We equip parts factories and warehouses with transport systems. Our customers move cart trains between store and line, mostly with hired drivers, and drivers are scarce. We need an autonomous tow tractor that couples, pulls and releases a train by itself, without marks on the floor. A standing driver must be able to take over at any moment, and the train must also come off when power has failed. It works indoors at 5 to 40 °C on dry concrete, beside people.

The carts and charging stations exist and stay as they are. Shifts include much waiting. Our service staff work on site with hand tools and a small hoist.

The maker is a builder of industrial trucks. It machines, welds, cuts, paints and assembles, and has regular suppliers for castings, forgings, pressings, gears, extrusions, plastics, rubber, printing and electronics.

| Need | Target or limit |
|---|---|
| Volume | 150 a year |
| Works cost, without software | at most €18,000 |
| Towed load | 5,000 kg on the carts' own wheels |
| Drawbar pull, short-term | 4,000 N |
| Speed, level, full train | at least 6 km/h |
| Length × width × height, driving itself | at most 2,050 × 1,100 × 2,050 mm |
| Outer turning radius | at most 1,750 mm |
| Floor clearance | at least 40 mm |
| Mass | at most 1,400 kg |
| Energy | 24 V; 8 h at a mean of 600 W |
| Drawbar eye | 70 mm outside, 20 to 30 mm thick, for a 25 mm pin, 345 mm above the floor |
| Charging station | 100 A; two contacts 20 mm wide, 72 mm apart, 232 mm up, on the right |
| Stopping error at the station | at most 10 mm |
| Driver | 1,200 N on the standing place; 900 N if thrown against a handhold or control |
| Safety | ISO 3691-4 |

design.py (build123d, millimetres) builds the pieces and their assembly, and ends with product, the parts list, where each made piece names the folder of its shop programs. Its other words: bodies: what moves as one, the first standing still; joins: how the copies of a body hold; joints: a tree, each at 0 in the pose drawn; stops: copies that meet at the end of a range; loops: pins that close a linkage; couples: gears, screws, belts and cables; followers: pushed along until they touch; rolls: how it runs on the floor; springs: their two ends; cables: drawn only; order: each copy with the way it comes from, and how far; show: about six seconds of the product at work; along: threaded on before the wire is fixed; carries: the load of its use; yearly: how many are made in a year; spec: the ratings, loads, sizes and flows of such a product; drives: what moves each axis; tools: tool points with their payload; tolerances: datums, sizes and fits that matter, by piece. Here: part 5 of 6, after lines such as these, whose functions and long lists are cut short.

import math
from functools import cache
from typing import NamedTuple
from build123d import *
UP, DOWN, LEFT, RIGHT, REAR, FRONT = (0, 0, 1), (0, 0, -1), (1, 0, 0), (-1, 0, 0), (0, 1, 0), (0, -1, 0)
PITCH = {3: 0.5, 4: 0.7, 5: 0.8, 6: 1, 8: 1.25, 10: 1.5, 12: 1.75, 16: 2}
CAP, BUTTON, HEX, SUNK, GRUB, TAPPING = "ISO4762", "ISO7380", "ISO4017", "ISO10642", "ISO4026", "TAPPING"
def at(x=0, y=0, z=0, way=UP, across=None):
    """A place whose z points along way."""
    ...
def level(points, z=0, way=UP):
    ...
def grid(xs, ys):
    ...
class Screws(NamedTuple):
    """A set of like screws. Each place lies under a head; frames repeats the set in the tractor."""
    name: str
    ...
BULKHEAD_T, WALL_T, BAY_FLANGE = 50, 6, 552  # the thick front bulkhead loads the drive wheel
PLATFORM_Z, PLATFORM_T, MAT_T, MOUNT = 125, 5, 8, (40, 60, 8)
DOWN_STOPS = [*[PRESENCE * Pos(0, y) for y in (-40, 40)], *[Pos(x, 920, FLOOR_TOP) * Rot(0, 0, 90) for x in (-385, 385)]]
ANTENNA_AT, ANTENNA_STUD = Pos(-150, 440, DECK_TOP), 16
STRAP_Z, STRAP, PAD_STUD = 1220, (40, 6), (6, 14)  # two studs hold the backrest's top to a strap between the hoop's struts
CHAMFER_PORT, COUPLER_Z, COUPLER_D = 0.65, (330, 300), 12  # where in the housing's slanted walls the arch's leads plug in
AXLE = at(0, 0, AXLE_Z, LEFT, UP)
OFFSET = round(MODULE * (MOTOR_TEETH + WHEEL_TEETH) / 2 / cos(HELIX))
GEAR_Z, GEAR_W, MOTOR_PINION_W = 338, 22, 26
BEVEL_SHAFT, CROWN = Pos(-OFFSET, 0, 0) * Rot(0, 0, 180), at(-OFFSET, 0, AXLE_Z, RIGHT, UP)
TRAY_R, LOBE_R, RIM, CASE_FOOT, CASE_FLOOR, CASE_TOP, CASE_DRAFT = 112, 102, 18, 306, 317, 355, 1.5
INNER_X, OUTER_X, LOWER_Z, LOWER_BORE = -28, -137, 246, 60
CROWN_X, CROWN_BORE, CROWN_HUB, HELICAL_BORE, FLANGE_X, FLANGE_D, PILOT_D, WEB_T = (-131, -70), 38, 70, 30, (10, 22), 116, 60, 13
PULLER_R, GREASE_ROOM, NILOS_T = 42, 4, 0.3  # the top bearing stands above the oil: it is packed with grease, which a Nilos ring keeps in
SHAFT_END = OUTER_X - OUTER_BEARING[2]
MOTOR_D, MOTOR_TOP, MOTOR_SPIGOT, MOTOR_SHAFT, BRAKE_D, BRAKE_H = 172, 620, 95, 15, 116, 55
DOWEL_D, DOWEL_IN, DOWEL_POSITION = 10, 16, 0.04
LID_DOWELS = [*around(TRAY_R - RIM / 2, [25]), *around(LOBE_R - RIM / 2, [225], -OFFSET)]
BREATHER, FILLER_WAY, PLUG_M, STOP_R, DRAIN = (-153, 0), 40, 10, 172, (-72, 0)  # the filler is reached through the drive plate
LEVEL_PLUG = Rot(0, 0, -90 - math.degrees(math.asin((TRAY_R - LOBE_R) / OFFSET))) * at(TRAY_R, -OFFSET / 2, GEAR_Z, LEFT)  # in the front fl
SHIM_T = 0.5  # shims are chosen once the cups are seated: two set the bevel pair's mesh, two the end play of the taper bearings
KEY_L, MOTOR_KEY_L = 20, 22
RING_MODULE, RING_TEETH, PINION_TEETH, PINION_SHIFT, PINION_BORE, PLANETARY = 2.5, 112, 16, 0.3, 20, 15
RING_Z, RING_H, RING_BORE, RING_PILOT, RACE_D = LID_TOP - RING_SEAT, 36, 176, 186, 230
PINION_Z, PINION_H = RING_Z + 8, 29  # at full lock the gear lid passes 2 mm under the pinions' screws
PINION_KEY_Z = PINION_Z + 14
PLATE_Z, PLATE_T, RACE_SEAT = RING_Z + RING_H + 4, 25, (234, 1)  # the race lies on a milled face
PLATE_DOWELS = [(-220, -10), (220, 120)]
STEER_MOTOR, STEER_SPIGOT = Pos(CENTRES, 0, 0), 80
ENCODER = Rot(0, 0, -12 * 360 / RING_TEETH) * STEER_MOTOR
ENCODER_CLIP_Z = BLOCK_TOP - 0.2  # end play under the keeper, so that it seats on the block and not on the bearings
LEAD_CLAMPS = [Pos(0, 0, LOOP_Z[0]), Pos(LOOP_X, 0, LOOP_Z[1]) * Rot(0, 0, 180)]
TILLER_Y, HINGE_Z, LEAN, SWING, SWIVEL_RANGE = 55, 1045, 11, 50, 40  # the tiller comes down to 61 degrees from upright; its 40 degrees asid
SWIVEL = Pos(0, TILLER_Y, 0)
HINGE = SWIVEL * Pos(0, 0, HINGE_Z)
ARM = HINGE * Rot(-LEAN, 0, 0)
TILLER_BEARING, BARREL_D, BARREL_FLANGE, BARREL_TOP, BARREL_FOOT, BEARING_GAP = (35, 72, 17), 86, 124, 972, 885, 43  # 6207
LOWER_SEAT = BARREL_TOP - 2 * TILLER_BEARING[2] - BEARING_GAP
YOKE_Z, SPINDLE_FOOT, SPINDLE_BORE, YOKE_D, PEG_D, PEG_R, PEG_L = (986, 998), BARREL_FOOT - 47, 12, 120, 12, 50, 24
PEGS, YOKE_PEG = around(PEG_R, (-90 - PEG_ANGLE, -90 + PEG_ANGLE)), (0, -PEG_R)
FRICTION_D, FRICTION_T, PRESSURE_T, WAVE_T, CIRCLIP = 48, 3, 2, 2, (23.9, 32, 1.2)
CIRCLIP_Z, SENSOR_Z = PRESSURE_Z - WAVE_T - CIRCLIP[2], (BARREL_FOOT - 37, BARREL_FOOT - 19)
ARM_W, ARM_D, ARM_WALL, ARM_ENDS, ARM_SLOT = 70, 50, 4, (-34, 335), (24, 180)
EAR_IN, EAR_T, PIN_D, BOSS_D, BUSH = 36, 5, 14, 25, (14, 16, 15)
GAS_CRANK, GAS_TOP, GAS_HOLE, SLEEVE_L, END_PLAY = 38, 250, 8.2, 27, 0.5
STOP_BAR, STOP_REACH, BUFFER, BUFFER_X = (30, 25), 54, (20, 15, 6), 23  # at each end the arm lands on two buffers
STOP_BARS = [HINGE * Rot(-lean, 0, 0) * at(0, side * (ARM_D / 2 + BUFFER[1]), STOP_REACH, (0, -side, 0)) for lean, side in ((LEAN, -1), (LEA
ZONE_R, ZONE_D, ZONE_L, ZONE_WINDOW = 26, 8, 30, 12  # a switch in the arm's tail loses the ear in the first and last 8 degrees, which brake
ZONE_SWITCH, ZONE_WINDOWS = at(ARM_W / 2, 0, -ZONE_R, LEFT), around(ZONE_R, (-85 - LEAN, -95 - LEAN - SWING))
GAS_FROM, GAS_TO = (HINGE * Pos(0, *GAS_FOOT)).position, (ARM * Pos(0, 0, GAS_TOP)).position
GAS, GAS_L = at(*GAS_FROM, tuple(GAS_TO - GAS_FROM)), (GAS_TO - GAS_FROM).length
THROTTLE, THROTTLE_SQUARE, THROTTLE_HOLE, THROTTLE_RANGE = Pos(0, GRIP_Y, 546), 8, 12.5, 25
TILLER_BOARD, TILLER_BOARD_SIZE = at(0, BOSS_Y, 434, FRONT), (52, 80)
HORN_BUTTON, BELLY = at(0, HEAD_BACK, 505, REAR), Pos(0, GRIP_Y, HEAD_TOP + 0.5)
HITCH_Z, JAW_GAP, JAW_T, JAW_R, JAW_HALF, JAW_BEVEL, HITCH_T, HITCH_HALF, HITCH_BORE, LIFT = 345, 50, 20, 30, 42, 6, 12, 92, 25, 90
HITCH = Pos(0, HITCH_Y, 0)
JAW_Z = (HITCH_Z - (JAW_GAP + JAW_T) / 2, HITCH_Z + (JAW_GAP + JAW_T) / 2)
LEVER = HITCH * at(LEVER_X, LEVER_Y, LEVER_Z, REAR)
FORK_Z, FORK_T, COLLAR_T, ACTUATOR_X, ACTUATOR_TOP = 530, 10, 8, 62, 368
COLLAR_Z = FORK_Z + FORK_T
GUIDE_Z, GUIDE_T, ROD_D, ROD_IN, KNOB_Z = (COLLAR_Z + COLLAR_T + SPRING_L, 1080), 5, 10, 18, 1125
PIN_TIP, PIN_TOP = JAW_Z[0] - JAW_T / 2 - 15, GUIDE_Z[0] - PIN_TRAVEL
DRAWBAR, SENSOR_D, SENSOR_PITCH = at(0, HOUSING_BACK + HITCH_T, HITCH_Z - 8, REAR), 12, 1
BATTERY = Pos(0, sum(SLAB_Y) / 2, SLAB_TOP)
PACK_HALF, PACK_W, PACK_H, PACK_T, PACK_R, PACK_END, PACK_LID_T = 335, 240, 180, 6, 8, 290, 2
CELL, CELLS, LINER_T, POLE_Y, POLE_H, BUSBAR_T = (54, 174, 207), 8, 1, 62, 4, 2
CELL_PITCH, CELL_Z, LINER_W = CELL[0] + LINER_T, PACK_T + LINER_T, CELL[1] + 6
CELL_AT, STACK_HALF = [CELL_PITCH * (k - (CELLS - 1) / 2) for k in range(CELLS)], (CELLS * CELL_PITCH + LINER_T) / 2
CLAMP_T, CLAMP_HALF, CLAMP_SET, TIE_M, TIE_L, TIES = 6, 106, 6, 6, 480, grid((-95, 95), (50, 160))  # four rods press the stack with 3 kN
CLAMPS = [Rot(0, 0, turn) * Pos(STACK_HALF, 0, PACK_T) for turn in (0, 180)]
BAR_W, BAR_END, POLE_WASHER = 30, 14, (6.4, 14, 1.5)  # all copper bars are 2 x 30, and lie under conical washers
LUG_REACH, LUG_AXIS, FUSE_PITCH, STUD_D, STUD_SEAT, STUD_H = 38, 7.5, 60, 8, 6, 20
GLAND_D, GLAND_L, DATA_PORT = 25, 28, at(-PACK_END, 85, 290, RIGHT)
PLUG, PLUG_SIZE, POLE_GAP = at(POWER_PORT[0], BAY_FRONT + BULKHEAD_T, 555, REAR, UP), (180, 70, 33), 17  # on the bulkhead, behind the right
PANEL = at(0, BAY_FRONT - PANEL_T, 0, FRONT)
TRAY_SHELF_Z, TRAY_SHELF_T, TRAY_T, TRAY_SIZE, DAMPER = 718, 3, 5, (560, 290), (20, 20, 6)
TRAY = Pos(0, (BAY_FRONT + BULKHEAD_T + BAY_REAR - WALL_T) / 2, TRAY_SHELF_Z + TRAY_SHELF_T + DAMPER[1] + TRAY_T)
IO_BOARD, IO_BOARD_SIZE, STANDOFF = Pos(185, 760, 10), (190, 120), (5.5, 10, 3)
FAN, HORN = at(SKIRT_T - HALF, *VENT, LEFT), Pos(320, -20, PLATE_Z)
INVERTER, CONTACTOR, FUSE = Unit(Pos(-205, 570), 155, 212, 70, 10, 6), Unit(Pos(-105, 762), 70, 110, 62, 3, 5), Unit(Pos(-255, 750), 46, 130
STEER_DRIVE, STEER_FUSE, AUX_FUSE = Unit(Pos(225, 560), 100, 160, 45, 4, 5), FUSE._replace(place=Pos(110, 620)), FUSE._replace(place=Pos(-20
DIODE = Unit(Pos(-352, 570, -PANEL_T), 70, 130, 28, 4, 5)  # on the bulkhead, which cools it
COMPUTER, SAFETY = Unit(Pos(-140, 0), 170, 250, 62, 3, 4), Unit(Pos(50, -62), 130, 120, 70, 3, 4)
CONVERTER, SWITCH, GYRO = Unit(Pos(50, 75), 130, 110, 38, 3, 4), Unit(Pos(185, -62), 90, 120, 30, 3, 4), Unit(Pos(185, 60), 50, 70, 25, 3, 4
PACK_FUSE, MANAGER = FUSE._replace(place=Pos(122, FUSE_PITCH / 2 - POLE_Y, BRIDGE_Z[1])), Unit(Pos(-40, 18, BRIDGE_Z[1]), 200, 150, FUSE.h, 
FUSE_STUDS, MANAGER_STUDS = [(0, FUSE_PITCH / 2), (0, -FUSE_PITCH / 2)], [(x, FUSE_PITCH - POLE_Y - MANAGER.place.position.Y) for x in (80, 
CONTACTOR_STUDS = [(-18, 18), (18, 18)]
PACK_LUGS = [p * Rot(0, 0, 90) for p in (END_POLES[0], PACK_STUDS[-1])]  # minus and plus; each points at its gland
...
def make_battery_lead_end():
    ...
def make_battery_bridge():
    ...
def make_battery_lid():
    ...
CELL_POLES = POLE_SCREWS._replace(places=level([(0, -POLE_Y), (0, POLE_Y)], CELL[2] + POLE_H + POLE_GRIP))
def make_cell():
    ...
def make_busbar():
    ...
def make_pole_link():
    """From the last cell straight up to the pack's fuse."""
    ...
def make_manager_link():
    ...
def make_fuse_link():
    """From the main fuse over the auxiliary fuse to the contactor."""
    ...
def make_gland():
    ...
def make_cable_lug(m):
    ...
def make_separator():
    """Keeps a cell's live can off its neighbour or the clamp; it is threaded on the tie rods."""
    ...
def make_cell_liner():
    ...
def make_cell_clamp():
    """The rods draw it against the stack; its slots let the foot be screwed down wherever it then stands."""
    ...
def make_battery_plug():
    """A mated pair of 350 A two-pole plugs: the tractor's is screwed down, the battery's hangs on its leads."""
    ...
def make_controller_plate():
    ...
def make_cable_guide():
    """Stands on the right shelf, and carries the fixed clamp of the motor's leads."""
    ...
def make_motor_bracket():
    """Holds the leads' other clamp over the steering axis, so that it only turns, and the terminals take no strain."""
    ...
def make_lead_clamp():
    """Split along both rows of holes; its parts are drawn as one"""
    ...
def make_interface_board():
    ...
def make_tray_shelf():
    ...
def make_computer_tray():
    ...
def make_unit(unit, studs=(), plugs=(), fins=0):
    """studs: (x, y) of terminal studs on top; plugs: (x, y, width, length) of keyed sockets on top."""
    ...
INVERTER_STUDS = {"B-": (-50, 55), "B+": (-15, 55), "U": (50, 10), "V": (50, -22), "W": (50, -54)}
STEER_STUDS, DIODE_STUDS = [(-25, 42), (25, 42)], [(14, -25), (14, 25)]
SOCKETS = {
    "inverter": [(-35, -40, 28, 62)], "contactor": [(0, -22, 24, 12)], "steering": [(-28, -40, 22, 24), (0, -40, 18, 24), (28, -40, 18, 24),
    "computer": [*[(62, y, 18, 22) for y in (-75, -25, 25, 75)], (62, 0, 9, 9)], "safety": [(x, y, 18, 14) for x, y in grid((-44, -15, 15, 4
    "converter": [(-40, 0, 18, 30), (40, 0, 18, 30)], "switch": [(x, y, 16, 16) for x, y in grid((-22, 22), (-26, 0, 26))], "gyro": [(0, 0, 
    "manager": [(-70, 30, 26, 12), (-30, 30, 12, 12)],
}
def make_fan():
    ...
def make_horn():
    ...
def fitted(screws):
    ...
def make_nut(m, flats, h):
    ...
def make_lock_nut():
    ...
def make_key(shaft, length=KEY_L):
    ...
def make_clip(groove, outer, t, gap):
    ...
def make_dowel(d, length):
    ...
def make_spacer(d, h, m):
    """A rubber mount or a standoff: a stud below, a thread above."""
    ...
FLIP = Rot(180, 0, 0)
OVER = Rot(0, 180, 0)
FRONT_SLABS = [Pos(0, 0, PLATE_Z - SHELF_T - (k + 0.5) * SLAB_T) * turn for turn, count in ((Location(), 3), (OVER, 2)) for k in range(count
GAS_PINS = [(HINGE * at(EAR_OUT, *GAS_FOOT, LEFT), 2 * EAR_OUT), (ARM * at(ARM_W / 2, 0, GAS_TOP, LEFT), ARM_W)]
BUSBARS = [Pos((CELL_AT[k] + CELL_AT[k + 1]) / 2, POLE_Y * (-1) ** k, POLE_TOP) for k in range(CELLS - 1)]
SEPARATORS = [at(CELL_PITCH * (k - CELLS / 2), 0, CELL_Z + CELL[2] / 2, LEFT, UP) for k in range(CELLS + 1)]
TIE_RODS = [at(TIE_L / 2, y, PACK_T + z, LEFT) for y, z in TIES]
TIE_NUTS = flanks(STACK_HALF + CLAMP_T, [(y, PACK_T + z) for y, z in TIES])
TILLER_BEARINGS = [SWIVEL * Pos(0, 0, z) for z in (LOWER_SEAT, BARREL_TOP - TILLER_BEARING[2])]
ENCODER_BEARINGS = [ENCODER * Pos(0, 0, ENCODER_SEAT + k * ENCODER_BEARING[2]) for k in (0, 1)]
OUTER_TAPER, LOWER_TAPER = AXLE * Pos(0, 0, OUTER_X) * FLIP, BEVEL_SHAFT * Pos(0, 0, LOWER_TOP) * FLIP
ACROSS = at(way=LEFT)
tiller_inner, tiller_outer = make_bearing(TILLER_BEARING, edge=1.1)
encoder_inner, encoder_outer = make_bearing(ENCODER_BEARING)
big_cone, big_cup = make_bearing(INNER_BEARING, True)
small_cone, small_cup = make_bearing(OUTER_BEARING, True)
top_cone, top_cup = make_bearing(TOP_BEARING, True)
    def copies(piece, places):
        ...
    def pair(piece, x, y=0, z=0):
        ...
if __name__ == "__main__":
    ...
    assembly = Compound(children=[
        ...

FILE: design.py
        Pos(*BREATHER, RING_Z) * plain(BREATHER_PLUG),  # Breather-1
        LEVEL_PLUG * plain(TAPER_PLUG),  # Level plug-1
        AXLE * make_wheel_shaft(),  # Wheel shaft-1
        AXLE * Pos(0, 0, INNER_X) * big_cone,  # Wheel bearing cone-1
        AXLE * Pos(0, 0, INNER_X) * big_cup,  # Wheel bearing cup-1
        OUTER_TAPER * small_cone,  # Taper bearing cone-1
        OUTER_TAPER * small_cup,  # Taper bearing cup-1
        LOWER_TAPER * big_cone,  # Pinion bearing cone-1
        LOWER_TAPER * big_cup,  # Pinion bearing cup-1
        Pos(-OFFSET, 0, CASE_TOP) * top_cone,  # Top bearing cone-1
        Pos(-OFFSET, 0, CASE_TOP) * top_cup,  # Top bearing cup-1
        AXLE * Pos(0, 0, CROWN_X[1]) * make_shaft_spacer(),  # Shaft spacer-1
        AXLE * Pos(0, 0, OUTER_X + SHIM_T) * make_crown_ring(),  # Crown ring-1
        AXLE * Pos(0, 0, INNER_X - SHIM_T) * plain(ring(40.1, 50, SHIM_T)),  # Crown shim-1
        AXLE * Pos(0, 0, OUTER_X) * plain(ring(30.1, 42, SHIM_T)),  # Bearing shim-1
        BEVEL_SHAFT * Pos(0, 0, LOWER_TOP) * plain(ring(40.1, 50, SHIM_T)),  # Pinion shim-1
        BEVEL_SHAFT * Pos(0, 0, CASE_TOP - NILOS_T - SHIM_T) * plain(ring(25.1, 35, SHIM_T)),  # Top shim-1
        BEVEL_SHAFT * Pos(0, 0, CASE_TOP) * plain(NILOS_RING),  # Grease ring-1
        CROWN * make_crown_wheel(),  # Crown wheel-1
        AXLE * Pos(0, 0, SHAFT_END) * FLIP * plain(ring(*SHAFT_WASHER)),  # Shaft washer-1
        AXLE * make_drive_hub(),  # Drive hub-1
        AXLE * make_drive_tyre(),  # Drive tyre-1
        BEVEL_SHAFT * make_bevel_shaft(),  # Bevel shaft-1
        BEVEL_SHAFT * Pos(0, 0, GEAR_Z) * make_key(HELICAL_BORE),  # Helical wheel key-1
        BEVEL_SHAFT * Pos(0, 0, GEAR_Z) * make_helical_wheel(),  # Helical wheel-1
        BEVEL_SHAFT * Pos(0, 0, GEAR_Z + GEAR_W / 2) * make_gear_ring(),  # Gear ring-1
        Pos(0, 0, GEAR_Z) * make_motor_pinion(),  # Motor pinion-1
        Pos(0, 0, GEAR_Z) * make_key(MOTOR_SHAFT, MOTOR_KEY_L),  # Motor key-1
        Pos(0, 0, GEAR_Z - MOTOR_PINION_W / 2) * FLIP * plain(ring(*MOTOR_WASHER)),  # Motor washer-1
        make_traction_motor(),  # Traction motor-1
        make_traction_rotor(),  # Traction rotor-1
        make_brake(),  # Brake-1
        make_brake_disc(),  # Brake disc-1
        *copies(make_key(PINION_BORE), [Pos(0, 0, MOTOR_TOP + 15), *[p * Pos(0, 0, PINION_KEY_Z) for p in (STEER_MOTOR, ENCODER)]]),  # Key
        make_target_disc(),  # Target disc-1
        make_speed_sensor(),  # Speed sensor-1
        make_motor_bracket(),  # Motor bracket-1
        *copies(make_dowel(DOWEL_D, 30), [*level(LID_DOWELS, CASE_TOP - 14), *level(PLATE_DOWELS, PLATE_Z - 15)]),  # Dowel

        make_toothed_ring(),  # Toothed ring-1
        make_inner_race(),  # Inner race-1
        make_drive_plate(),  # Drive plate-1
        *copies(plain(ring(*STOP_SLEEVE)), [p * FLIP for p in PLATE_STOP_SCREWS.places]),  # Stop sleeve
        STEER_MOTOR * make_steering_motor(),  # Steering motor-1
        STEER_MOTOR * make_steering_output(),  # Steering output-1
        *copies(make_steering_pinion(), [p * Pos(0, 0, PINION_Z) for p in (STEER_MOTOR, ENCODER)]),  # Steering pinion
        *copies(plain(ring(*PINION_WASHER)), [p * Pos(0, 0, PINION_Z) * FLIP for p in (STEER_MOTOR, ENCODER)]),  # Pinion washer
        ENCODER * make_encoder_block(),  # Encoder block-1
        ENCODER * make_encoder_shaft(),  # Encoder shaft-1
        *copies(encoder_inner, ENCODER_BEARINGS),  # Encoder bearing inner
        *copies(encoder_outer, ENCODER_BEARINGS),  # Encoder bearing outer
        *copies(make_clip(12, 23, 1.3, 10), [ENCODER * Pos(0, 0, ENCODER_CLIP_Z), HINGE * ACROSS * Pos(0, 0, PIN_GROOVE[1])]),  # Clip
        ENCODER * make_bearing_keeper(),  # Bearing keeper-1
        ENCODER * make_steering_encoder(),  # Steering encoder-1
        ENCODER * make_hub(ENCODER_HUB, ENCODER_GRUB),  # Encoder hub-1

        SWIVEL * make_tiller_housing(),  # Tiller housing-1
        SWIVEL * make_tiller_spindle(),  # Tiller spindle-1
        *copies(tiller_inner, TILLER_BEARINGS),  # Tiller bearing inner
        *copies(tiller_outer, TILLER_BEARINGS),  # Tiller bearing outer
        SWIVEL * Pos(0, 0, LOWER_SEAT + TILLER_BEARING[2]) * make_bearing_sleeve(),  # Bearing sleeve-1
        SWIVEL * Pos(0, 0, BARREL_FOOT - FRICTION_T) * make_friction_washer(),  # Friction washer-1
        SWIVEL * make_pressure_washer(),  # Pressure washer-1
        SWIVEL * Pos(0, 0, CIRCLIP_Z + CIRCLIP[2]) * plain(ring(25.4, 40, WAVE_T)),  # Wave spring-1
        SWIVEL * Pos(0, 0, CIRCLIP_Z) * make_clip(*CIRCLIP, 4),  # Circlip-1
        *copies(make_dowel(PEG_D, PEG_L), [SWIVEL * p for p in [*level(PEGS, YOKE_Z[0] - PEG_L - 2), *level([YOKE_PEG], BARREL_TOP + 2)]]),  # Swivel peg
        SWIVEL * make_tiller_sensor(),  # Tiller sensor-1
        SWIVEL * make_hub(SENSOR_HUB, SENSOR_GRUB),  # Tiller sensor hub-1
        *pair(make_yoke_ear(), EAR_IN + EAR_T / 2, TILLER_Y, HINGE_Z),  # Yoke ear
        *copies(make_stop_bar(), STOP_BARS),  # Stop bar
        *copies(make_buffer(), [bar * p for bar in STOP_BARS for p in BUFFERS]),  # Buffer
        HINGE * ACROSS * make_hinge_pin(),  # Hinge pin-1
        SWIVEL * make_shroud(),  # Left shroud-1
        SWIVEL * make_shroud(-1),  # Right shroud-1
        ARM * make_tiller_arm(),  # Tiller arm-1
        ARM * make_nut_plate(),  # Nut plate-1
        ARM * ZONE_SWITCH * plain(ZONE_BODY),  # Zone switch-1
        ARM * ZONE_SWITCH * Pos(0, 0, -ARM_WALL) * FLIP * make_nut(ZONE_D, 13, 4),  # Zone nut-1
        ARM * ACROSS * Pos(0, 0, END_PLAY - EAR_IN) * make_hinge_boss(),  # Hinge boss-1
        *copies(plain(ring(*BUSH)), [ARM * ACROSS * Pos(0, 0, z) for z in (END_PLAY - EAR_IN, EAR_IN - END_PLAY - BUSH[2])]),  # Hinge bush
        GAS * make_gas_rod(),  # Gas spring rod-1
        GAS * make_gas_cylinder(),  # Gas spring cylinder-1
        *copies(make_gas_sleeve(), [Pos(side * x, *tuple(p)[1:]) * at(way=(-side, 0, 0)) for x, p in ((EAR_IN, GAS_FROM), (ARM_W / 2 - ARM_WALL, GAS_TO)) for side in (1, -1)]),  # Gas spring sleeve
        GAS_PINS[0][0] * make_gas_pin(GAS_PINS[0][1]),  # Gas spring foot pin-1
        GAS_PINS[1][0] * make_gas_pin(GAS_PINS[1][1]),  # Gas spring top pin-1
        *copies(make_clip(6, 12, 0.7, 5), [place * Pos(0, 0, -grip - END_PLAY - 0.75) for place, grip in GAS_PINS]),  # Gas spring clip
        ARM * make_head_front(),  # Head front-1
        ARM * make_head_back(),  # Head back-1
        ARM * THROTTLE * make_throttle(),  # Throttle-1
        ARM * THROTTLE * make_throttle_rotor(),  # Throttle rotor-1
        ARM * THROTTLE * make_throttle_shaft(),  # Throttle shaft-1
        *copies(make_thumb_lever(), [ARM * THROTTLE * Rot(0, 0, turn) for turn in (0, 180)]),  # Thumb lever
        ARM * BELLY * make_belly_switch(),  # Belly switch-1
        ARM * TILLER_BOARD * make_tiller_board(),  # Tiller board-1

        make_hitch_plate(),  # Hitch plate-1
        *copies(make_hitch_jaw(), [HITCH * Pos(0, 0, z) * turn for z, turn in zip(JAW_Z, (Location(), OVER))]),  # Hitch jaw
        *copies(make_hitch_guide(), [HITCH * Pos(0, 0, HITCH_Z) * turn for turn in (Location(), OVER)]),  # Hitch guide
        HITCH * make_hitch_pin(),  # Hitch pin-1
        HITCH * make_lift_fork(),  # Lift fork-1
        HITCH * Pos(0, 0, COLLAR_Z + COLLAR_T) * make_hitch_spring(),  # Hitch spring-1
        *copies(make_rod_guide(), GUIDES),  # Rod guide
        HITCH * make_release_rod(),  # Release rod-1
        HITCH * Pos(0, 0, KNOB_Z) * plain(KNOB),  # Release knob-1
        ACTUATOR * make_actuator(),  # Hitch actuator-1
        ACTUATOR * make_actuator_rod(),  # Actuator rod-1
        LATCH * make_hitch_lock(),  # Hitch lock-1
        LATCH * make_lock_bolt(),  # Lock bolt-1
        HITCH * make_lock_lever(),  # Lock lever-1
        LEVER * make_lever_post(),  # Lever post-1
        LEVER * Pos(0, 0, POST_END) * plain(ring(*LEVER_WASHER)),  # Lever washer-1
        make_hitch_hood(),  # Hitch hood-1
        DRAWBAR * plain(DRAWBAR_SENSOR),  # Drawbar sensor-1
        DRAWBAR * Pos(0, 0, -HITCH_T) * FLIP * make_nut(SENSOR_D, 17, 4),  # Sensor nut-1

        BATTERY * make_battery_case(),  # Battery case-1
        BATTERY * Pos(PACK_END - PACK_T / 2) * make_battery_end(),  # Battery end-1
        BATTERY * Pos(PACK_T / 2 - PACK_END) * make_battery_lead_end(),  # Battery lead end-1
        BATTERY * make_battery_lid(),  # Battery lid-1
        *copies(make_gland(), [BATTERY * p for p in GLANDS]),  # Cable gland
        *copies(make_nut(GLAND_D, 30, 5), [BATTERY * p * Pos(0, 0, -PACK_T) * FLIP for p in GLANDS]),  # Gland nut
        BATTERY * Pos(0, 0, PACK_T + LINER_T / 2) * make_cell_liner(),  # Cell liner-1
        *copies(make_cell(), [BATTERY * Pos(x, 0, CELL_Z) for x in CELL_AT]),  # Cell
        *copies(make_separator(), [BATTERY * p for p in SEPARATORS]),  # Separator
        *copies(make_cell_clamp(), [BATTERY * p for p in CLAMPS]),  # Cell clamp
        *copies(plain([(0, -TIE_L), (TIE_M, -TIE_L, 0.6), (TIE_M, 0), (0, 0)]), [BATTERY * p for p in TIE_RODS]),  # Tie rod
        *copies(make_lock_nut(), [BATTERY * p for p in TIE_NUTS]),  # Tie nut
        *copies(make_busbar(), [BATTERY * p for p in BUSBARS]),  # Busbar
        *copies(plain(ring(*POLE_WASHER)), [p * Pos(0, 0, -POLE_WASHER[2]) for p in POLE_SCREWS.fitted.places]),  # Pole washer
        BATTERY * PACK_LUGS[0] * make_cable_lug(POLE_SCREWS.m),  # Cable lug-1
        BATTERY * PACK_LUGS[1] * make_cable_lug(STUD_D),  # Manager lug-1
        BATTERY * make_battery_bridge(),  # Battery bridge-1
        BATTERY * PACK_FUSE.place * make_unit(PACK_FUSE, FUSE_STUDS),  # Battery fuse-1
        BATTERY * make_pole_link(),  # Pole link-1
        BATTERY * make_manager_link(),  # Manager link-1
        BATTERY * MANAGER.place * make_unit(MANAGER, MANAGER_STUDS, SOCKETS["manager"]),  # Battery manager-1
        PLUG * make_battery_plug(),  # Battery plug-1
        PANEL * make_controller_plate(),  # Controller plate-1
        make_cable_guide(),  # Cable guide-1
        *copies(make_lead_clamp(), LEAD_CLAMPS),  # Lead clamp
        PANEL * INVERTER.place * make_unit(INVERTER, list(INVERTER_STUDS.values()), SOCKETS["inverter"]),  # Traction inverter-1
        PANEL * CONTACTOR.place * make_unit(CONTACTOR, CONTACTOR_STUDS, SOCKETS["contactor"]),  # Main contactor-1
        PANEL * FUSE.place * make_unit(FUSE, FUSE_STUDS),  # Main fuse-1
        PANEL * STEER_FUSE.place * make_unit(STEER_FUSE, FUSE_STUDS),  # Steering fuse-1
        PANEL * AUX_FUSE.place * make_unit(AUX_FUSE, FUSE_STUDS),  # Auxiliary fuse-1
        PANEL * make_fuse_link(),  # Fuse link-1
        PANEL * DIODE.place * make_unit(DIODE, DIODE_STUDS),  # Charge diode-1
        PANEL * STEER_DRIVE.place * make_unit(STEER_DRIVE, STEER_STUDS, SOCKETS["steering"]),  # Steering drive-1
        *copies(make_spacer(*STANDOFF), [PANEL * p for p in STANDOFFS]),  # Standoff
        PANEL * IO_BOARD * make_interface_board(),  # Interface board-1
        make_tray_shelf(),  # Tray shelf-1
        *copies(make_spacer(*DAMPER), DAMPERS),  # Tray damper
        *copies(make_lock_nut(), [p * Pos(0, 0, -TRAY_SHELF_T) * FLIP for p in DAMPERS]),  # Damper nut
        TRAY * make_computer_tray(),  # Computer tray-1
        TRAY * COMPUTER.place * make_unit(COMPUTER, plugs=SOCKETS["computer"], fins=12),  # Navigation computer-1
        TRAY * SAFETY.place * make_unit(SAFETY, plugs=SOCKETS["safety"]),  # Safety controller-1
        TRAY * CONVERTER.place * make_unit(CONVERTER, plugs=SOCKETS["converter"]),  # Converter-1
        TRAY * SWITCH.place * make_unit(SWITCH, plugs=SOCKETS["switch"]),  # Ethernet switch-1
        TRAY * GYRO.place * make_unit(GYRO, plugs=SOCKETS["gyro"]),  # Inertial unit-1
        FAN * make_fan(),  # Fan-1
        HORN * make_horn(),  # Horn-1

        *fitted(SLAB_BOLTS),  # Ballast bolt
        *fitted(BUMPER_SCREWS),  # Bumper screw
        *fitted(BRACKET_SCREWS),  # Scanner bracket screw
        *fitted(SCANNER_SCREWS),  # Scanner screw
        *fitted(CHARGE_SCREWS),  # Charge block screw
        *fitted(CONTACT_SCREWS),  # Contact screw
        *fitted(AXLE_SCREWS),  # Axle screw
        *fitted(PLATFORM_SCREWS),  # Platform screw
        *fitted(PRESENCE_SCREWS),  # Presence switch screw
        *fitted(PRESENCE_SETTER),  # Presence setting screw
        *fitted(DIODE_SCREWS),  # Charge diode screw
        *fitted(DECK_SCREWS),  # Deck screw
        *fitted(EAR_SCREWS),  # Ear screw
        *fitted(CAP_SCREWS),  # Cap screw
        *fitted(RAIL_SCREWS),  # Rail screw
        *fitted(LAMP_SCREWS),  # Lamp screw
        *fitted(DOOR_SCREWS),  # Side panel screw
        *fitted(LID_SCREWS),  # Bay lid screw
        *fitted(LID_BACK_SCREWS),  # Bay lid back screw
        *fitted(HANDLE_SCREWS),  # Handle screw
        *fitted(PAD_SCREWS),  # Backrest screw
        *fitted(HATCH_SCREWS),  # Hatch screw
        *fitted(HOOP_SCREWS),  # Hoop screw
        *fitted(ARCH_SCREWS),  # Arch screw
        *fitted(DISPLAY_SCREWS),  # Display screw
        *fitted(LEVEL_SCREWS),  # Levelling screw
        *fitted(CASE_SCREWS),  # Gear lid screw
        *fitted(COVER_SCREWS),  # Side cover screw
        *fitted(WHEEL_BOLTS),  # Wheel bolt
        *fitted(SHAFT_SCREW),  # Wheel shaft screw
        *fitted(MOTOR_SCREWS),  # Motor screw
        *fitted(MOTOR_END_SCREW),  # Motor pinion screw
        *fitted(BRAKE_SCREWS),  # Brake screw
        *fitted(TARGET_SCREW),  # Target screw

        *fitted(PICKUP_SCREWS),  # Speed sensor screw
        *fitted(RING_SCREWS),  # Outer ring screw
        *fitted(RACE_SCREWS),  # Inner ring screw
        *fitted(PLATE_BOLTS),  # Drive plate bolt
        *fitted(LID_STOP),  # Steering stop pin
        *fitted(PLATE_STOP_SCREWS),  # Steering stop
        *fitted(STEER_SCREWS),  # Steering motor screw
        *fitted(PINION_SCREWS),  # Pinion screw
        *fitted(BLOCK_SCREWS),  # Encoder block screw
        *fitted(ENCODER_SCREWS),  # Encoder screw
        *fitted(ENCODER_GRUB),  # Encoder set screw
        *fitted(SENSOR_GRUB),  # Sensor set screw
        *fitted(LOOP_SCREWS),  # Cable guide screw
        *fitted(MAST_SCREWS),  # Motor bracket screw
        *fitted(LEAD_SCREWS),  # Lead clamp screw
        *fitted(BARREL_SCREWS),  # Tiller housing screw
        *fitted(SENSOR_SCREWS),  # Tiller sensor screw
        *fitted(SHROUD_SCREWS),  # Shroud screw
        *fitted(HEAD_SCREWS),  # Head screw
        *fitted(NECK_SCREWS),  # Neck screw
        *fitted(SHELL_SCREWS),  # Shell screw
        *fitted(THROTTLE_SCREWS),  # Throttle screw
        *fitted(THUMB_SCREWS),  # Thumb screw
        *fitted(TILLER_BOARD_SCREWS),  # Tiller board screw
        *fitted(BELLY_SCREWS),  # Belly switch screw
        *fitted(HITCH_BOLTS),  # Hitch bolt
        *fitted(GUIDE_SCREWS),  # Rod guide screw
        *fitted(ACTUATOR_SCREWS),  # Actuator screw
        *fitted(FORK_SCREW),  # Fork screw
        *fitted(LATCH_SCREWS),  # Hitch lock screw
        *fitted(LEVER_SCREW),  # Lock lever screw
        *fitted(HOOD_SCREWS),  # Hood screw
        *fitted(LOCK_SCREWS),  # Battery lock screw
        *fitted(CLAMP_SCREWS),  # Cell clamp screw
        *fitted(POLE_SCREWS),  # Pole screw
        *fitted(PACK_LID_SCREWS),  # Battery lid screw
        *fitted(BRIDGE_SCREWS),  # Bridge screw
        *fitted(MANAGER_SCREWS),  # Manager screw
        *fitted(PLUG_SCREWS),  # Battery plug screw
        *fitted(PANEL_SCREWS),  # Controller plate screw
        *fitted(INVERTER_SCREWS),  # Inverter screw
        *fitted(CONTACTOR_SCREWS),  # Contactor screw
        *fitted(FUSE_SCREWS),  # Fuse holder screw
        *fitted(STEER_DRIVE_SCREWS),  # Steering drive screw
        *fitted(IO_BOARD_SCREWS),  # Interface board screw
        *fitted(SHELF_SCREWS),  # Tray shelf screw
        *fitted(TRAY_SCREWS),  # Tray screw
        *fitted(UNIT_SCREWS),  # Electronics screw
        *fitted(FAN_SCREWS),  # Fan screw
        *fitted(HORN_SCREW),  # Horn screw
    ])

# ================================================================ the product
ALL_SCREWS = [s for s in list(globals().values()) if isinstance(s, Screws) and s not in (ROD_END, CELL_POLES, PULLER_THREADS)]
LOCKED = [SHAFT_SCREW, MOTOR_END_SCREW, TARGET_SCREW, PINION_SCREWS, WHEEL_BOLTS, AXLE_SCREWS, LID_STOP, THUMB_SCREWS, FORK_SCREW, LEVER_SCREW, BLOCK_SCREWS, PRESENCE_SETTER, ENCODER_GRUB, SENSOR_GRUB]
BLACK, GREY, WHITE = "#242426 paint", "#38383a paint", "#f2f2f2 plastic"
S235, S355, DC01, C45, CRMO = "mild steel S235", "structural steel S355", "steel DC01", "steel C45", "alloy steel 42CrMo4"


def made(material, finish, *names, **more):
    return {name: {"folder": name.lower().replace(" ", "_"), "material": material, "finish": finish, **more} for name in names}


def bought(what, finish, grams, *names, material="steel", threads=None, **more):
    return {name: {"bought": what, "finish": finish, "material": material, "grams": grams, **({"threads": threads} if threads else {}), **more} for name in names}


def standard(what, *names):
    return {name: {"bought": what} for name in names}


def thread(d, z0, z1, male=True, pitch=None, place=Location()):
    return {"male": male, "d": d, "pitch": pitch or PITCH[d], "from": list((place * Pos(0, 0, z0)).position), "to": list((place * Pos(0, 0, z1)).position)}


def tapped(*sets):
    return [thread(s.m, -s.grip, -s.length - 2 * PITCH[s.m], False, place=p) for s in sets for p in s.places]


def spacer_threads(d, h, m):
    stud = min(1.5 * m + 1.5, 12)
    return [thread(m, 0, -stud), thread(m, h, h - stud - 1, False)]


def stud_threads(unit, studs):
    return [thread(STUD_D, unit.h + STUD_H, unit.h + STUD_SEAT, place=Pos(*spot)) for spot in studs]


def one(*names):
    return [name if name[-1].isdigit() or name[0] == "@" else f"{name}-1" for name in names]


def many(name, count, first=1):
    return [f"{name}-{k}" for k in range(first, first + count)]


def every(*sets):
    return [copy for s in sets for copy in many(s.name, len(s.fitted.places))]


def way_of(place, way=UP):
    return [round(v, 6) for v in (place * Pos(*way)).position - place.position]


def put(way, travel, *names):
    return {"put": one(*names), "from": list(way), "travel": travel}


def each(way, travel, *names):
    return [put(way, travel, name) for name in names]


def first(*names):
    return {"put": one(*names)}


def led(path, *names):
    return {"put": one(*names), "path": [list(move) for move in path]}


def screw_in(*sets, only=None, travel=0):
    """One step for each direction in which the screws of a set go in."""
    steps = {}
    for s in sets:
        for k, (copy, place) in enumerate(zip(every(s), s.fitted.places)):
            if only is None or k in only:
                steps.setdefault((s.name, *way_of(place)), put(way_of(place), travel or s.length + 5))["put"].append(copy)
    return list(steps.values())


def group(name, *steps):
    return {"group": name, "steps": list(steps)}


def joined(how, *pairs):
    return [[*one(a, b), how] for a, b in pairs]


def to_each(name, others):
    return [(name, other) for other in others]


def hinge(name, on, moves, place, axis=UP, **more):
    return {"name": name, "type": "hinge", "on": on, "moves": moves, "at": list(place.position), "axis": way_of(place, axis), **more}


def slide(name, on, moves, place, **more):
    return {**hinge(name, on, moves, place, **more), "type": "slide"}


BUTTON_THREAD = [thread(22, 0, -16, pitch=1.5)]
PIECES = {
    **made(S235, BLACK, "Floor", "Front bulkhead", "Rear bulkhead", "Skirt", "Left recess wall", "Right recess wall", "Canopy", "Left cheek", "Right cheek", "Left shelf", "Right shelf", "Sill",
           "Wheel wall", "Fender", "Wheel guard", "Tow plate", "Housing front", "Platform stop", "Front slab"),
    **made(S235, BLACK, "Housing back", threads=[thread(COUPLER_D, 0, -WALL_T, False, 1, p) for p in COUPLERS]),
    **made(S235, BLACK, "Housing roof", "Ballast slab", "Platform", "Bumper plate", "Scanner bracket", "Deck", "Grab rail",
           "Rail leg", "Backrest plate", "Hoop", "Hoop strut", "Hoop strap", "Left arch post", "Right arch post", "Crossbar", "Arch brace", "Arch stay", "Arch web", "Bow plate", "Bow strip", "Bow soffit", "Pedestal"),
    **made(S235, BLACK, "Tiller arm", threads=[thread(ZONE_D, 0, -ARM_WALL, False, 1, ZONE_SWITCH)]),
    **made(S235, BLACK, "Hinge boss", "Nut plate", "Yoke ear", "Rod guide"),
    **made(DC01, BLACK, "Bay lid", "Arch box", "Arch box front", "Hitch hood"),
    **made(DC01, GREY, "Side panel"),
    **made(S355, BLACK, "Hitch jaw", "Drive plate", "Tiller spindle", "Stop bar"),
    **made(S355, BLACK, "Hitch plate", threads=[thread(SENSOR_D, 0, -HITCH_T, False, SENSOR_PITCH, DRAWBAR)]),
    **made(S355, "steel", "Gear lid"),
    **made(S235, "#2d4a73 paint", "Battery case", "Battery end", "Battery lid"),
    **made(S235, "#2d4a73 paint", "Battery lead end", threads=[thread(COUPLER_D, 0, -PACK_T, False, 1, Pos(PACK_END - PACK_T / 2) * DATA_PORT)]),
    **made(S235, "zinc steel", "Cell clamp", "Battery bridge", "Cable guide", "Lift fork", "Lock lever", "Target disc", "Bearing keeper", "Pressure washer"),
    **made("galvanised steel DX51D", "zinc steel", "Tray shelf"),
    **made("aluminium 5052-H32", "aluminium", "Controller plate", "Computer tray"),
    **made("aluminium 6061-T6", "aluminium", "Encoder block", "Tiller housing", "Side cover"),
    **made("ductile iron", "#4a4d52 paint", "Gear case", threads=[thread(PLUG_M, 0, -RIM, False, 1, LEVEL_PLUG)]),
    **made("cast iron", "#4a4d52 paint", "Drive hub", "Rear hub"),
    **made("rubber NR", "#c98a3c rubber", "Drive tyre", "Rear tyre"),
    **made("rubber NBR", "black rubber", "Mat"),
    **made("foam", "#2c2c2e plastic", "Backrest pad"),
    **made(CRMO, "steel", "Wheel shaft"),
    **made(CRMO, "zinc steel", "Hitch pin", threads=tapped(ROD_END)),
    **made("case-hardening steel 16MnCr5", "steel", "Motor pinion", "Helical wheel", "Steering pinion"),
    **made(C45, "steel", "Shaft spacer", "Crown ring", "Gear ring", "Encoder shaft", "Axle spacer", "Bearing sleeve"),
    **made(C45, "zinc steel", "Rear axle", "Axle ring", "Hinge pin", "Lever post"),
    **made("stainless steel 303", "steel", "Throttle shaft"),
    **made("stainless steel 304", "steel", "Release rod", threads=[thread(ROD_D, PIN_TOP - ROD_IN, PIN_TOP + 4), thread(ROD_D, KNOB_Z + KNOB_IN, KNOB_Z - 4)]),
    **made("spring steel", "steel", "Hitch spring"),
    **made("copper", "nickel", "Busbar", "Pole link", "Manager link", "Fuse link"),
    **made("copper", "copper", "Charge contact"),
    **made("acetal (POM)", "black plastic", "Charge block", "Friction washer", "Gas spring sleeve"),
    **made("ABS", WHITE, "Front cover", "Left cover ear", "Right cover ear"),
    **made("ABS", "#303032 plastic", "Top cap", "Panel pull", "Left shroud", "Right shroud"),
    **made("PA6-GF30", "#303032 plastic", "Head front", "Head back"),
    **made("PA6-GF30", "#e0b020 plastic", "Thumb lever"),
    **made("PA12", "#303032 plastic", "Left cover hook", "Right cover hook"),
    **made("foam", "black rubber", "Lens gasket", flexible=True),
    **made("PC", "#45e0e0 plastic", "Lens"),
    **made("FR4", "green", "Lamp board", "Tiller board", "Interface board"),
    **made(DC01, BLACK, "Hatch"),
    **made(S235, BLACK, "Rear bow plate", "Hitch guide"),
    **made(S235, "zinc steel", "Motor bracket"),
    **made("copper", "copper", "Contact sleeve"),
    **made("PC V0", "black plastic", "Separator", "Cell liner"),

    **{s.name: {"bought": f"{s.kind} {'M' * (s.kind != TAPPING)}{s.m}x{s.length}" + " with thread-locking patch" * (s in LOCKED)} for s in ALL_SCREWS},
    **standard("ISO4032 M8", "Contact nut"), **standard("ISO7089 M6", "Washer"), **standard("ISO7040 M6", "Damper nut", "Tie nut"), **standard("DIN6799 6", "Gas spring clip"), **standard("DIN6799 12", "Clip"),
    **standard(f"ISO2338 {DOWEL_D}x30", "Dowel"), **standard(f"ISO2338 {PEG_D}x{PEG_L}", "Swivel peg"), **standard("ORING {}x{}".format(*O_RING), "Cover seal"), **standard(f"ROD M{TIE_M}x{TIE_L}", "Tie rod"),
    **standard("DIN1587 M6", "Backrest nut"), **standard("BEARING 6002", "Encoder bearing inner", "Encoder bearing outer"),
    **bought("ball bearing 6206-2RS", "steel", 100, "Rear bearing inner", "Rear bearing outer"),
    **bought("ball bearing 6207-2RS", "steel", 145, "Tiller bearing inner", "Tiller bearing outer"),
    **bought("tapered roller bearing 32008", "steel", 135, "Wheel bearing cone", "Wheel bearing cup", "Pinion bearing cone", "Pinion bearing cup"),
    **bought("tapered roller bearing 32006", "steel", 85, "Taper bearing cone", "Taper bearing cup"),
    **bought("tapered roller bearing 32005, packed with lithium grease", "steel", 55, "Top bearing cone", "Top bearing cup"),
    **bought("Nilos ring 32005 X AV", "zinc steel", 3, "Grease ring"),
    **bought("shim DIN 988 40x50x0.5", "steel", 3, "Crown shim", "Pinion shim"),
    **bought("shim DIN 988 30x42x0.5", "steel", 3, "Bearing shim"),
    **bought("shim DIN 988 25x35x0.5", "steel", 2, "Top shim"),
    **bought("spacer sleeve 13 x 20 x 24", "zinc steel", 34, "Stop sleeve"),
    **bought("thick washer DIN 7349 M12", "zinc steel", 27, "Ballast washer"),
    **bought("large washer ISO 7093 M12", "zinc steel", 22, "Shaft washer"),
    **bought("large washer ISO 7093 M6", "zinc steel", 3, "Lever washer"),
    **bought("conical spring washer DIN 6796 M8", "zinc steel", 3, "Contact washer", material="spring steel"),
    **bought("conical spring washer DIN 6796 M6", "zinc steel", 1.4, "Pole washer", material="spring steel"),
    **bought("shaft end washer 6.4 x 22 x 2", "zinc steel", 5, "Motor washer"),
    **bought("shaft end washer 6.4 x 26 x 2", "zinc steel", 8, "Pinion washer"),
    **bought("parallel key DIN 6885 A 8x7x20, 42CrMo4", "steel", 8, "Helical wheel key"),
    **bought("parallel key DIN 6885 A 6x6x20", "steel", 5, "Key"),
    **bought("parallel key DIN 6885 A 5x5x22", "steel", 4, "Motor key"),
    **bought("circlip DIN 471 25x1.2", "blackened steel", 2, "Circlip", material="spring steel", flexible=True),
    **bought("wave spring 25 x 40, 3.5 free, 400 N at 2", "steel", 4, "Wave spring"),
    **bought("plain bush 14 x 16 x 15, PTFE lined", "bronze", 5, "Hinge bush", material="bronze"),
    **bought("rotary shaft seal 48 x 62 x 8 NBR", "black rubber", 18, "Shaft seal", material="rubber NBR"),
    **bought("flanged weld stud ISO 13918 PT M{}x{}, unplated".format(*PAD_STUD), "steel", 3, "Backrest stud", threads=[thread(PAD_STUD[0], PAD_STUD[1], 2)]),
    **bought("magnetic drain plug M10 with sealing ring", "zinc steel", 11, "Drain plug", threads=[thread(PLUG_M, 0, -12)]),
    **bought("filler plug M10 with breather and sealing ring", "brass", 18, "Breather", material="brass", threads=[thread(PLUG_M, 0, -10)]),
    **bought("taper plug DIN 906 M10x1", "zinc steel", 4, "Level plug", threads=[thread(PLUG_M, 0, -9, pitch=1)]),
    **bought("rubber cable sleeve for a 63 mm hole in 50 mm", "black rubber", 40, "Bulkhead grommet", material="rubber"),
    **bought("rubber grommet for a 40 mm hole in 6 mm", "black rubber", 7, "Harness grommet", material="rubber"),
    **bought("rubber grommet for a 30 mm hole", "black rubber", 9, "Tow plate grommet", material="rubber"),
    **bought("rubber grommet for a 40 mm hole", "black rubber", 15, "Shelf grommet", material="rubber"),
    **bought("rubber grommet for a 20 mm hole in 6 mm", "black rubber", 3, "Small grommet", material="rubber"),
    **bought("rubber grommet for a 20 mm hole in 5 mm", "black rubber", 3, "Recess grommet", material="rubber"),
    **bought("cable gland M25x1.5 with strain relief, for 9 to 17 mm", "black plastic", 18, "Cable gland", material="PA6", threads=[thread(GLAND_D, 0, -PACK_T - 8, pitch=1.5)]),
    **bought("gland lock nut M25x1.5", "black plastic", 3, "Gland nut", material="PA6", threads=[thread(GLAND_D, 0, 5, False, 1.5)]),
    **bought("rubber grommet for a 20 mm hole in 3 mm", "black rubber", 2, "Bow grommet", material="rubber"),
    **bought("oval rubber cable bush for a 40 x 12 slot", "black rubber", 1, "Cable bush", material="rubber"),
    **bought("cable clamp block for three 12 mm and four 5 mm leads", "black plastic", 55, "Lead clamp", material="PP"),
    **bought("rubber buffer 20 x 15, M6 stud", "black rubber", 12, "Buffer", material="rubber NR", threads=[thread(BUFFER[2], 0, -BUFFER_STUD)]),
    **bought("rubber levelling washer 5.3 x 12 x 4", "black rubber", 1, "Levelling pad", material="rubber"),
    **bought("anti-vibration mount 40 x 60, M8 stud and thread", "black rubber", 120, "Platform mount", threads=spacer_threads(*MOUNT)),
    **bought("anti-vibration mount 20 x 20, M6 stud and thread", "black rubber", 16, "Tray damper", threads=spacer_threads(*DAMPER)),
    **bought("standoff M3 x 10, male-female", "brass", 2, "Standoff", material="brass", threads=spacer_threads(*STANDOFF)),
    **bought("bow handle 120 mm, M6", "black plastic", 170, "Lid handle", threads=tapped(HANDLE_SCREWS)),
    **bought("mushroom knob 40 mm, M10", "black plastic", 35, "Release knob", material="PA6", threads=[thread(ROD_D, 0, KNOB_IN + 2, False)]),
    **bought("hardened clevis pin 8 mm with groove, grip 82", "zinc steel", 35, "Gas spring foot pin"),
    **bought("hardened clevis pin 8 mm with groove, grip 70", "zinc steel", 31, "Gas spring top pin"),
    **bought("gas spring 8/18, 273 long, 90 stroke, 600 N", "blackened steel", 95, "Gas spring rod", "Gas spring cylinder"),

    **bought("lapped spiral bevel gear set 9:47, module 3.5", "steel", 4000, "Crown wheel", threads=tapped(PULLER_THREADS)),
    **bought("lapped spiral bevel gear set 9:47, module 3.5", "steel", 1500, "Bevel shaft"),
    **bought("four-point slewing ring bearing, 112 teeth, module 2.5, sealed", "steel", 5000, "Toothed ring"),
    **bought("four-point slewing ring bearing, 112 teeth, module 2.5, sealed", "steel", 4700, "Inner race", threads=tapped(RACE_SCREWS)),
    **bought("AC induction traction motor 24 V 3 kW, 25 Nm peak, with sensor bearing and temperature sensor", "aluminium", 17000, "Traction motor", material="aluminium", threads=tapped(BRAKE_SCREWS, MAST_SCREWS)),
    **bought("AC induction traction motor 24 V 3 kW, 25 Nm peak, with sensor bearing and temperature sensor", "steel", 7000, "Traction rotor", threads=tapped(MOTOR_END_SCREW, TARGET_SCREW)),
    **bought("spring-applied brake 24 V 30 W, 32 Nm", "zinc steel", 3200, "Brake", threads=tapped(PICKUP_SCREWS)),
    **bought("spring-applied brake 24 V 30 W, 32 Nm", "blackened steel", 300, "Brake disc"),
    **bought("redundant Hall speed sensor 12 V, two separate outputs with direction, PL d", "black plastic", 60, "Speed sensor", material="PA6"),
    **bought("brushless servo motor 24 V 750 W with 15:1 planetary gearbox", "#1c1c1e paint", 5600, "Steering motor", material="aluminium"),
    **bought("brushless servo motor 24 V 750 W with 15:1 planetary gearbox", "steel", 900, "Steering output", threads=tapped(PINION_SCREWS)),
    **bought("absolute multi-turn hollow-shaft safety encoder 24 V, CANopen and a safe second channel", "aluminium", 150, "Steering encoder", material="aluminium"),
    **bought("absolute multi-turn hollow-shaft safety encoder 24 V, CANopen and a safe second channel", "steel", 35, "Encoder hub", threads=[thread(3, 1, -6, False, place=ENCODER_GRUB.places[0])]),
    **bought("two-channel hollow-shaft angle sensor 5 V", "black plastic", 30, "Tiller sensor", material="PA6"),
    **bought("two-channel hollow-shaft angle sensor 5 V", "aluminium", 30, "Tiller sensor hub", material="aluminium", threads=[thread(3, 0.5, -3, False, place=SENSOR_GRUB.places[0])]),
    **bought("Hall throttle 5 V with centring spring", "black plastic", 25, "Throttle", "Throttle rotor", material="PA6"),
    **bought("linear actuator 24 V 48 W, 500 N, 90 stroke, with end switches", "aluminium", 1100, "Hitch actuator", material="aluminium"),
    **bought("linear actuator 24 V 48 W, 500 N, 90 stroke, with end switches", "chrome", 250, "Actuator rod", threads=tapped(FORK_SCREW)),
    **bought("solenoid locking bolt 24 V 12 W, 8 stroke, spring-locked, with release collar and two position contacts", "zinc steel", 650, "Hitch lock"),
    **bought("solenoid locking bolt 24 V 12 W, 8 stroke, spring-locked, with release collar and two position contacts", "steel", 90, "Lock bolt"),

    **bought("safety laser scanner 24 V 4 W, 270 degrees", "#27406e paint", 250, "Safety scanner", material="aluminium", threads=tapped(SCANNER_SCREWS)),
    **bought("navigation lidar 24 V 10 W, 360 degrees", "#1e1e20 paint", 600, "Lidar", material="aluminium", threads=tapped(LEVEL_SCREWS)),
    **bought("10.1 inch touch display 24 V 10 W", "#1a1a1c plastic", 900, "Display", material="aluminium", threads=tapped(DISPLAY_SCREWS)),
    **bought("safety switch edge 25 x 30, 24 V, formed to the bumper", "#3a3a3c rubber", 950, "Bumper edge", material="rubber EPDM"),
    **bought("plunger safety switch 24 V, switches at 1 mm, 8 mm travel", "#e0b020 plastic", 90, "Presence switch", material="PA6"),
    **bought("body-contact safety switch 24 V with cap", "#6e3428 plastic", 55, "Belly switch", material="PA6"),
    **bought("light sensor M12, 24 V, background suppression set to 25 mm", "steel", 25, "Drawbar sensor", threads=[thread(SENSOR_D, -1, -34, pitch=SENSOR_PITCH)]),
    **bought("inductive safety switch M8, 24 V, two outputs", "steel", 15, "Zone switch", threads=[thread(ZONE_D, 0, -ZONE_L, pitch=1)]),
    **bought("dual-band WiFi puck antenna, M16 stud", "black plastic", 60, "Antenna", material="PC", threads=[thread(ANTENNA_STUD, 0, -14, pitch=1.5)]),
    **bought("panel feed-through for M8 plugs, M12x1 body", "steel", 16, "Coupler", material="brass", threads=[thread(COUPLER_D, 0, -10, pitch=1)]),
    **bought("LED warning lamp 24 V 2 W, M10x1 stem", "#b02030 plastic", 35, "Warning lamp", material="PC", threads=[thread(10, -1, -31, pitch=1)]),
    **bought("emergency stop button 22 mm, 24 V, two channels", "#c8202c plastic", 60, "Stop button", material="PA6", threads=BUTTON_THREAD),
    **bought("push button 22 mm, 24 V", "#2f7a3c plastic", 30, "Start button", material="PA6", threads=BUTTON_THREAD),
    **bought("push button 22 mm, 24 V", "black plastic", 30, "Horn button", material="PA6", threads=BUTTON_THREAD),
    **bought("key selector switch 22 mm, 24 V", "black plastic", 50, "Selector switch", material="PA6", threads=BUTTON_THREAD),
    **bought("panel nut M10x1", "zinc steel", 6, "Lamp nut", threads=[thread(10, 0, 5, False, 1)]),
    **bought("panel nut M12x1", "brass", 4, "Sensor nut", material="brass", threads=[thread(SENSOR_D, 0, 4, False, SENSOR_PITCH)]),
    **bought("panel nut M8x1", "brass", 3, "Zone nut", material="brass", threads=[thread(ZONE_D, 0, 4, False, 1)]),
    **bought("panel nut M16x1.5", "brass", 8, "Antenna nut", material="brass", threads=[thread(ANTENNA_STUD, 0, 5, False, 1.5)]),
    **bought("panel nut M22x1.5", "black plastic", 3, "Button nut", material="PA6", threads=[thread(22, 0, 5, False, 1.5)]),
    **bought("lithium iron phosphate cell 3.2 V 200 Ah", "#2a62b8 plastic", 3950, "Cell", material="aluminium", threads=tapped(CELL_POLES)),
    **bought("tinned cable lug 50 mm2, M6", "nickel", 25, "Cable lug", material="copper"),
    **bought("tinned cable lug 50 mm2, M8", "nickel", 25, "Manager lug", material="copper"),
    **bought("slow battery fuse 300 A in its holder, breaks 10 kA", "black plastic", 240, "Battery fuse", material="PA6", threads=stud_threads(PACK_FUSE, FUSE_STUDS)),
    **bought("cable lug 35 mm2, M8", "copper", 22, "Charge lug", material="copper"),
    **bought("battery manager 8S 24 V 300 A, 500 A for 60 s, with cell protection and thermistors", "aluminium", 1100, "Battery manager", material="aluminium", threads=stud_threads(MANAGER, MANAGER_STUDS[::-1])),
    **bought("battery plug and socket 24 V 350 A, 500 A for 60 s", "#c8202c plastic", 700, "Battery plug", material="PC"),
    **bought("AC traction inverter 24 V 450 A peak, with brake output", "black plastic", 2800, "Traction inverter", material="aluminium"),
    **bought("main contactor 24 V 250 A, 500 A for 60 s", "black plastic", 650, "Main contactor", material="PA6", threads=stud_threads(CONTACTOR, CONTACTOR_STUDS[:1])),
    **bought("slow fuse 250 A in its holder", "black plastic", 220, "Main fuse", material="PA6", threads=stud_threads(FUSE, FUSE_STUDS[:1])),
    **bought("fuse 80 A in its holder", "black plastic", 200, "Steering fuse", material="PA6"),
    **bought("fuse 10 A in its holder", "black plastic", 190, "Auxiliary fuse", material="PA6", threads=stud_threads(AUX_FUSE, FUSE_STUDS[:1])),
    **bought("ideal-diode module 24 V 150 A, insulated base", "aluminium", 350, "Charge diode", material="aluminium"),
    **bought("servo drive 24 V 60 A peak, CANopen", "aluminium", 650, "Steering drive", material="aluminium"),
    **bought("fanless navigation computer 24 V 60 W with dual-band WiFi", "aluminium", 2400, "Navigation computer", material="aluminium"),
    **bought("safety controller 24 V, PL d, with speed and angle monitor", "#e0b020 plastic", 450, "Safety controller", material="PC"),
    **bought("isolated converter 24 V to 24 V 200 W", "aluminium", 550, "Converter", material="aluminium"),
    **bought("Ethernet switch 24 V, six ports with PoE", "#44484e paint", 280, "Ethernet switch", material="aluminium"),
    **bought("inertial unit 24 V, CAN", "#c86a1e paint", 80, "Inertial unit", material="aluminium"),
    **bought("fan 24 V 5 W with finger guard", "black plastic", 260, "Fan", material="PBT", threads=tapped(FAN_SCREWS)),
    **bought("horn 24 V 36 W", "blackened steel", 220, "Horn"),
}

BODIES = {
    "frame": ["Floor-1"],
    "steered unit": one("Gear case", "Gear lid", "Side cover", "Cover seal", "Shaft seal", "Drain plug", "Level plug", "Breather", "Wheel bearing cup", "Taper bearing cup", "Pinion bearing cup", "Top bearing cup",
                        "Traction motor", "Brake", "Speed sensor", "Motor bracket", "Lead clamp", "Dowel-1", "Dowel-2", "Toothed ring")
    + many("Lead clamp screw", 2) + every(CASE_SCREWS, COVER_SCREWS, MOTOR_SCREWS, BRAKE_SCREWS, PICKUP_SCREWS, MAST_SCREWS, RING_SCREWS, LID_STOP),
    "drive wheel": one("Wheel shaft", "Wheel bearing cone", "Taper bearing cone", "Crown shim", "Shaft spacer", "Crown ring", "Bearing shim", "Crown wheel", "Shaft washer", "Drive hub", "Drive tyre") + every(WHEEL_BOLTS, SHAFT_SCREW),
    "bevel shaft": one("Bevel shaft", "Pinion bearing cone", "Top bearing cone", "Helical wheel key", "Helical wheel", "Gear ring", "Pinion shim", "Top shim", "Grease ring"),
    "traction rotor": one("Traction rotor", "Motor pinion", "Motor key", "Motor washer", "Brake disc", "Key-1", "Target disc") + every(MOTOR_END_SCREW, TARGET_SCREW),
    "steering pinion": one("Steering output", "Steering pinion-1", "Pinion washer-1", "Key-2", "Pinion screw-1"),
    "encoder pinion": one("Encoder shaft", "Steering pinion-2", "Pinion washer-2", "Key-3", "Pinion screw-2", "Encoder hub", "Encoder set screw", "Clip-1") + many("Encoder bearing inner", 2),
    "left wheel": one("Rear hub-1", "Rear tyre-1") + many("Rear bearing outer", 2),
    "right wheel": one("Rear hub-2", "Rear tyre-2") + many("Rear bearing outer", 2, 3),
    "tiller yoke": one("Tiller spindle", "Friction washer", "Pressure washer", "Wave spring", "Circlip", "Swivel peg-3", "Tiller sensor hub", "Sensor set screw", "Hinge pin", "Clip-2", "Left shroud", "Right shroud")
    + many("Tiller bearing inner", 2) + many("Yoke ear", 2) + many("Stop bar", 2) + many("Buffer", 4) + one("Gas spring foot pin", "Gas spring clip-1") + many("Gas spring sleeve", 2) + every(SHROUD_SCREWS),
    "tiller arm": one("Tiller arm", "Hinge boss", "Nut plate", "Zone switch", "Zone nut", "Gas spring top pin", "Gas spring clip-2", "Head front", "Head back", "Throttle", "Belly switch", "Tiller board", "Horn button", "Button nut-7") + many("Hinge bush", 2)
    + many("Gas spring sleeve", 2, 3) + every(HEAD_SCREWS, NECK_SCREWS, SHELL_SCREWS, THROTTLE_SCREWS, TILLER_BOARD_SCREWS, BELLY_SCREWS),
    "gas rod": one("Gas spring rod"),
    "gas cylinder": one("Gas spring cylinder"),
    "throttle": one("Throttle rotor", "Throttle shaft") + many("Thumb lever", 2) + every(THUMB_SCREWS),
    "lift fork": one("Actuator rod", "Lift fork") + every(FORK_SCREW),
    "hitch pin": one("Hitch pin", "Release rod", "Release knob"),
    "lock bolt": one("Lock bolt"),
    "lock lever": one("Lock lever"),
}

SIDES = ((1, "Left", LEFT, RIGHT), (2, "Right", RIGHT, LEFT))
JOINS = [
    # MAG fillet welds
    *joined("weld", *to_each("Floor", ["Front bulkhead", "Rear bulkhead", "Skirt", "Tow plate", "Housing front", *many("Platform stop", len(DOWN_STOPS))]), ("Skirt", "Front bulkhead"), *to_each("Front bulkhead", many("Front slab", len(FRONT_SLABS))),
            ("Left shelf", "Front slab-1"), ("Right shelf", "Front slab-4"), *[(f"Front slab-{k}", f"Front slab-{k + 1}") for k in (1, 2, 4)], ("Housing back", "Tow plate"), ("Housing back", "Housing front"),
            ("Housing roof", "Housing back"), ("Housing roof", "Housing front"), ("Arch box", "Arch box front"), ("Hinge boss", "Tiller arm"), ("Nut plate", "Tiller arm"),
            *to_each("Battery case", ["Battery end", "Battery lead end"]), *grid(["Bow plate", "Rear bow plate"], ["Bow strip", "Bow soffit", "Pedestal"])),
    *[join for k, side, _, _ in SIDES for join in joined(
        "weld", (f"{side} recess wall", "Floor"), (f"Canopy-{k}", f"{side} recess wall"), (f"Canopy-{k}", "Skirt"), (f"{side} cheek", "Skirt"), (f"{side} cheek", "Front bulkhead"), (f"{side} shelf", f"{side} cheek"),
        (f"{side} shelf", "Front bulkhead"), (f"Sill-{k}", "Floor"), (f"Wheel wall-{k}", "Floor"), (f"Wheel wall-{k}", "Tow plate"), (f"Fender-{k}", f"Wheel wall-{k}"), (f"Wheel guard-{k}", f"Fender-{k}"), (f"Fender-{k}", "Housing back"),
        (f"Rail leg-{k}", "Grab rail"), *to_each(f"Hoop strut-{k}", ["Hoop", "Hoop strap"]), ("Backrest plate", f"Backrest stud-{k}"),
        *to_each(f"{side} arch post", ["Crossbar-1", "Crossbar-2", f"Arch brace-{k}", f"Arch stay-{k}", f"Arch web-{k}", "Bow plate", "Rear bow plate"]),
        (f"Arch brace-{k}", f"Arch stay-{k}"), (f"Crossbar-{k}", "Arch box"), *to_each(f"Yoke ear-{k}", ["Tiller spindle", *many("Stop bar", 2)]),
        *to_each(f"Hitch jaw-{k}", ["Hitch plate", *many("Hitch guide", 2)]), (f"Hitch guide-{k}", "Hitch plate"))],
    *joined("overmould", ("Drive tyre", "Drive hub"), ("Rear tyre-1", "Rear hub-1"), ("Rear tyre-2", "Rear hub-2")),

    # The thread locker on the release rod's two ends is left out
    *joined("glue", ("Mat", "Platform"), ("Bumper edge", "Bumper plate"), ("Backrest pad", "Backrest plate"), *to_each("Front cover", ["Top cap", "Left cover hook", "Right cover hook"]),
            ("Panel pull-1", "Side panel-1"), ("Panel pull-2", "Side panel-2"), ("Cell liner", "Battery case")),
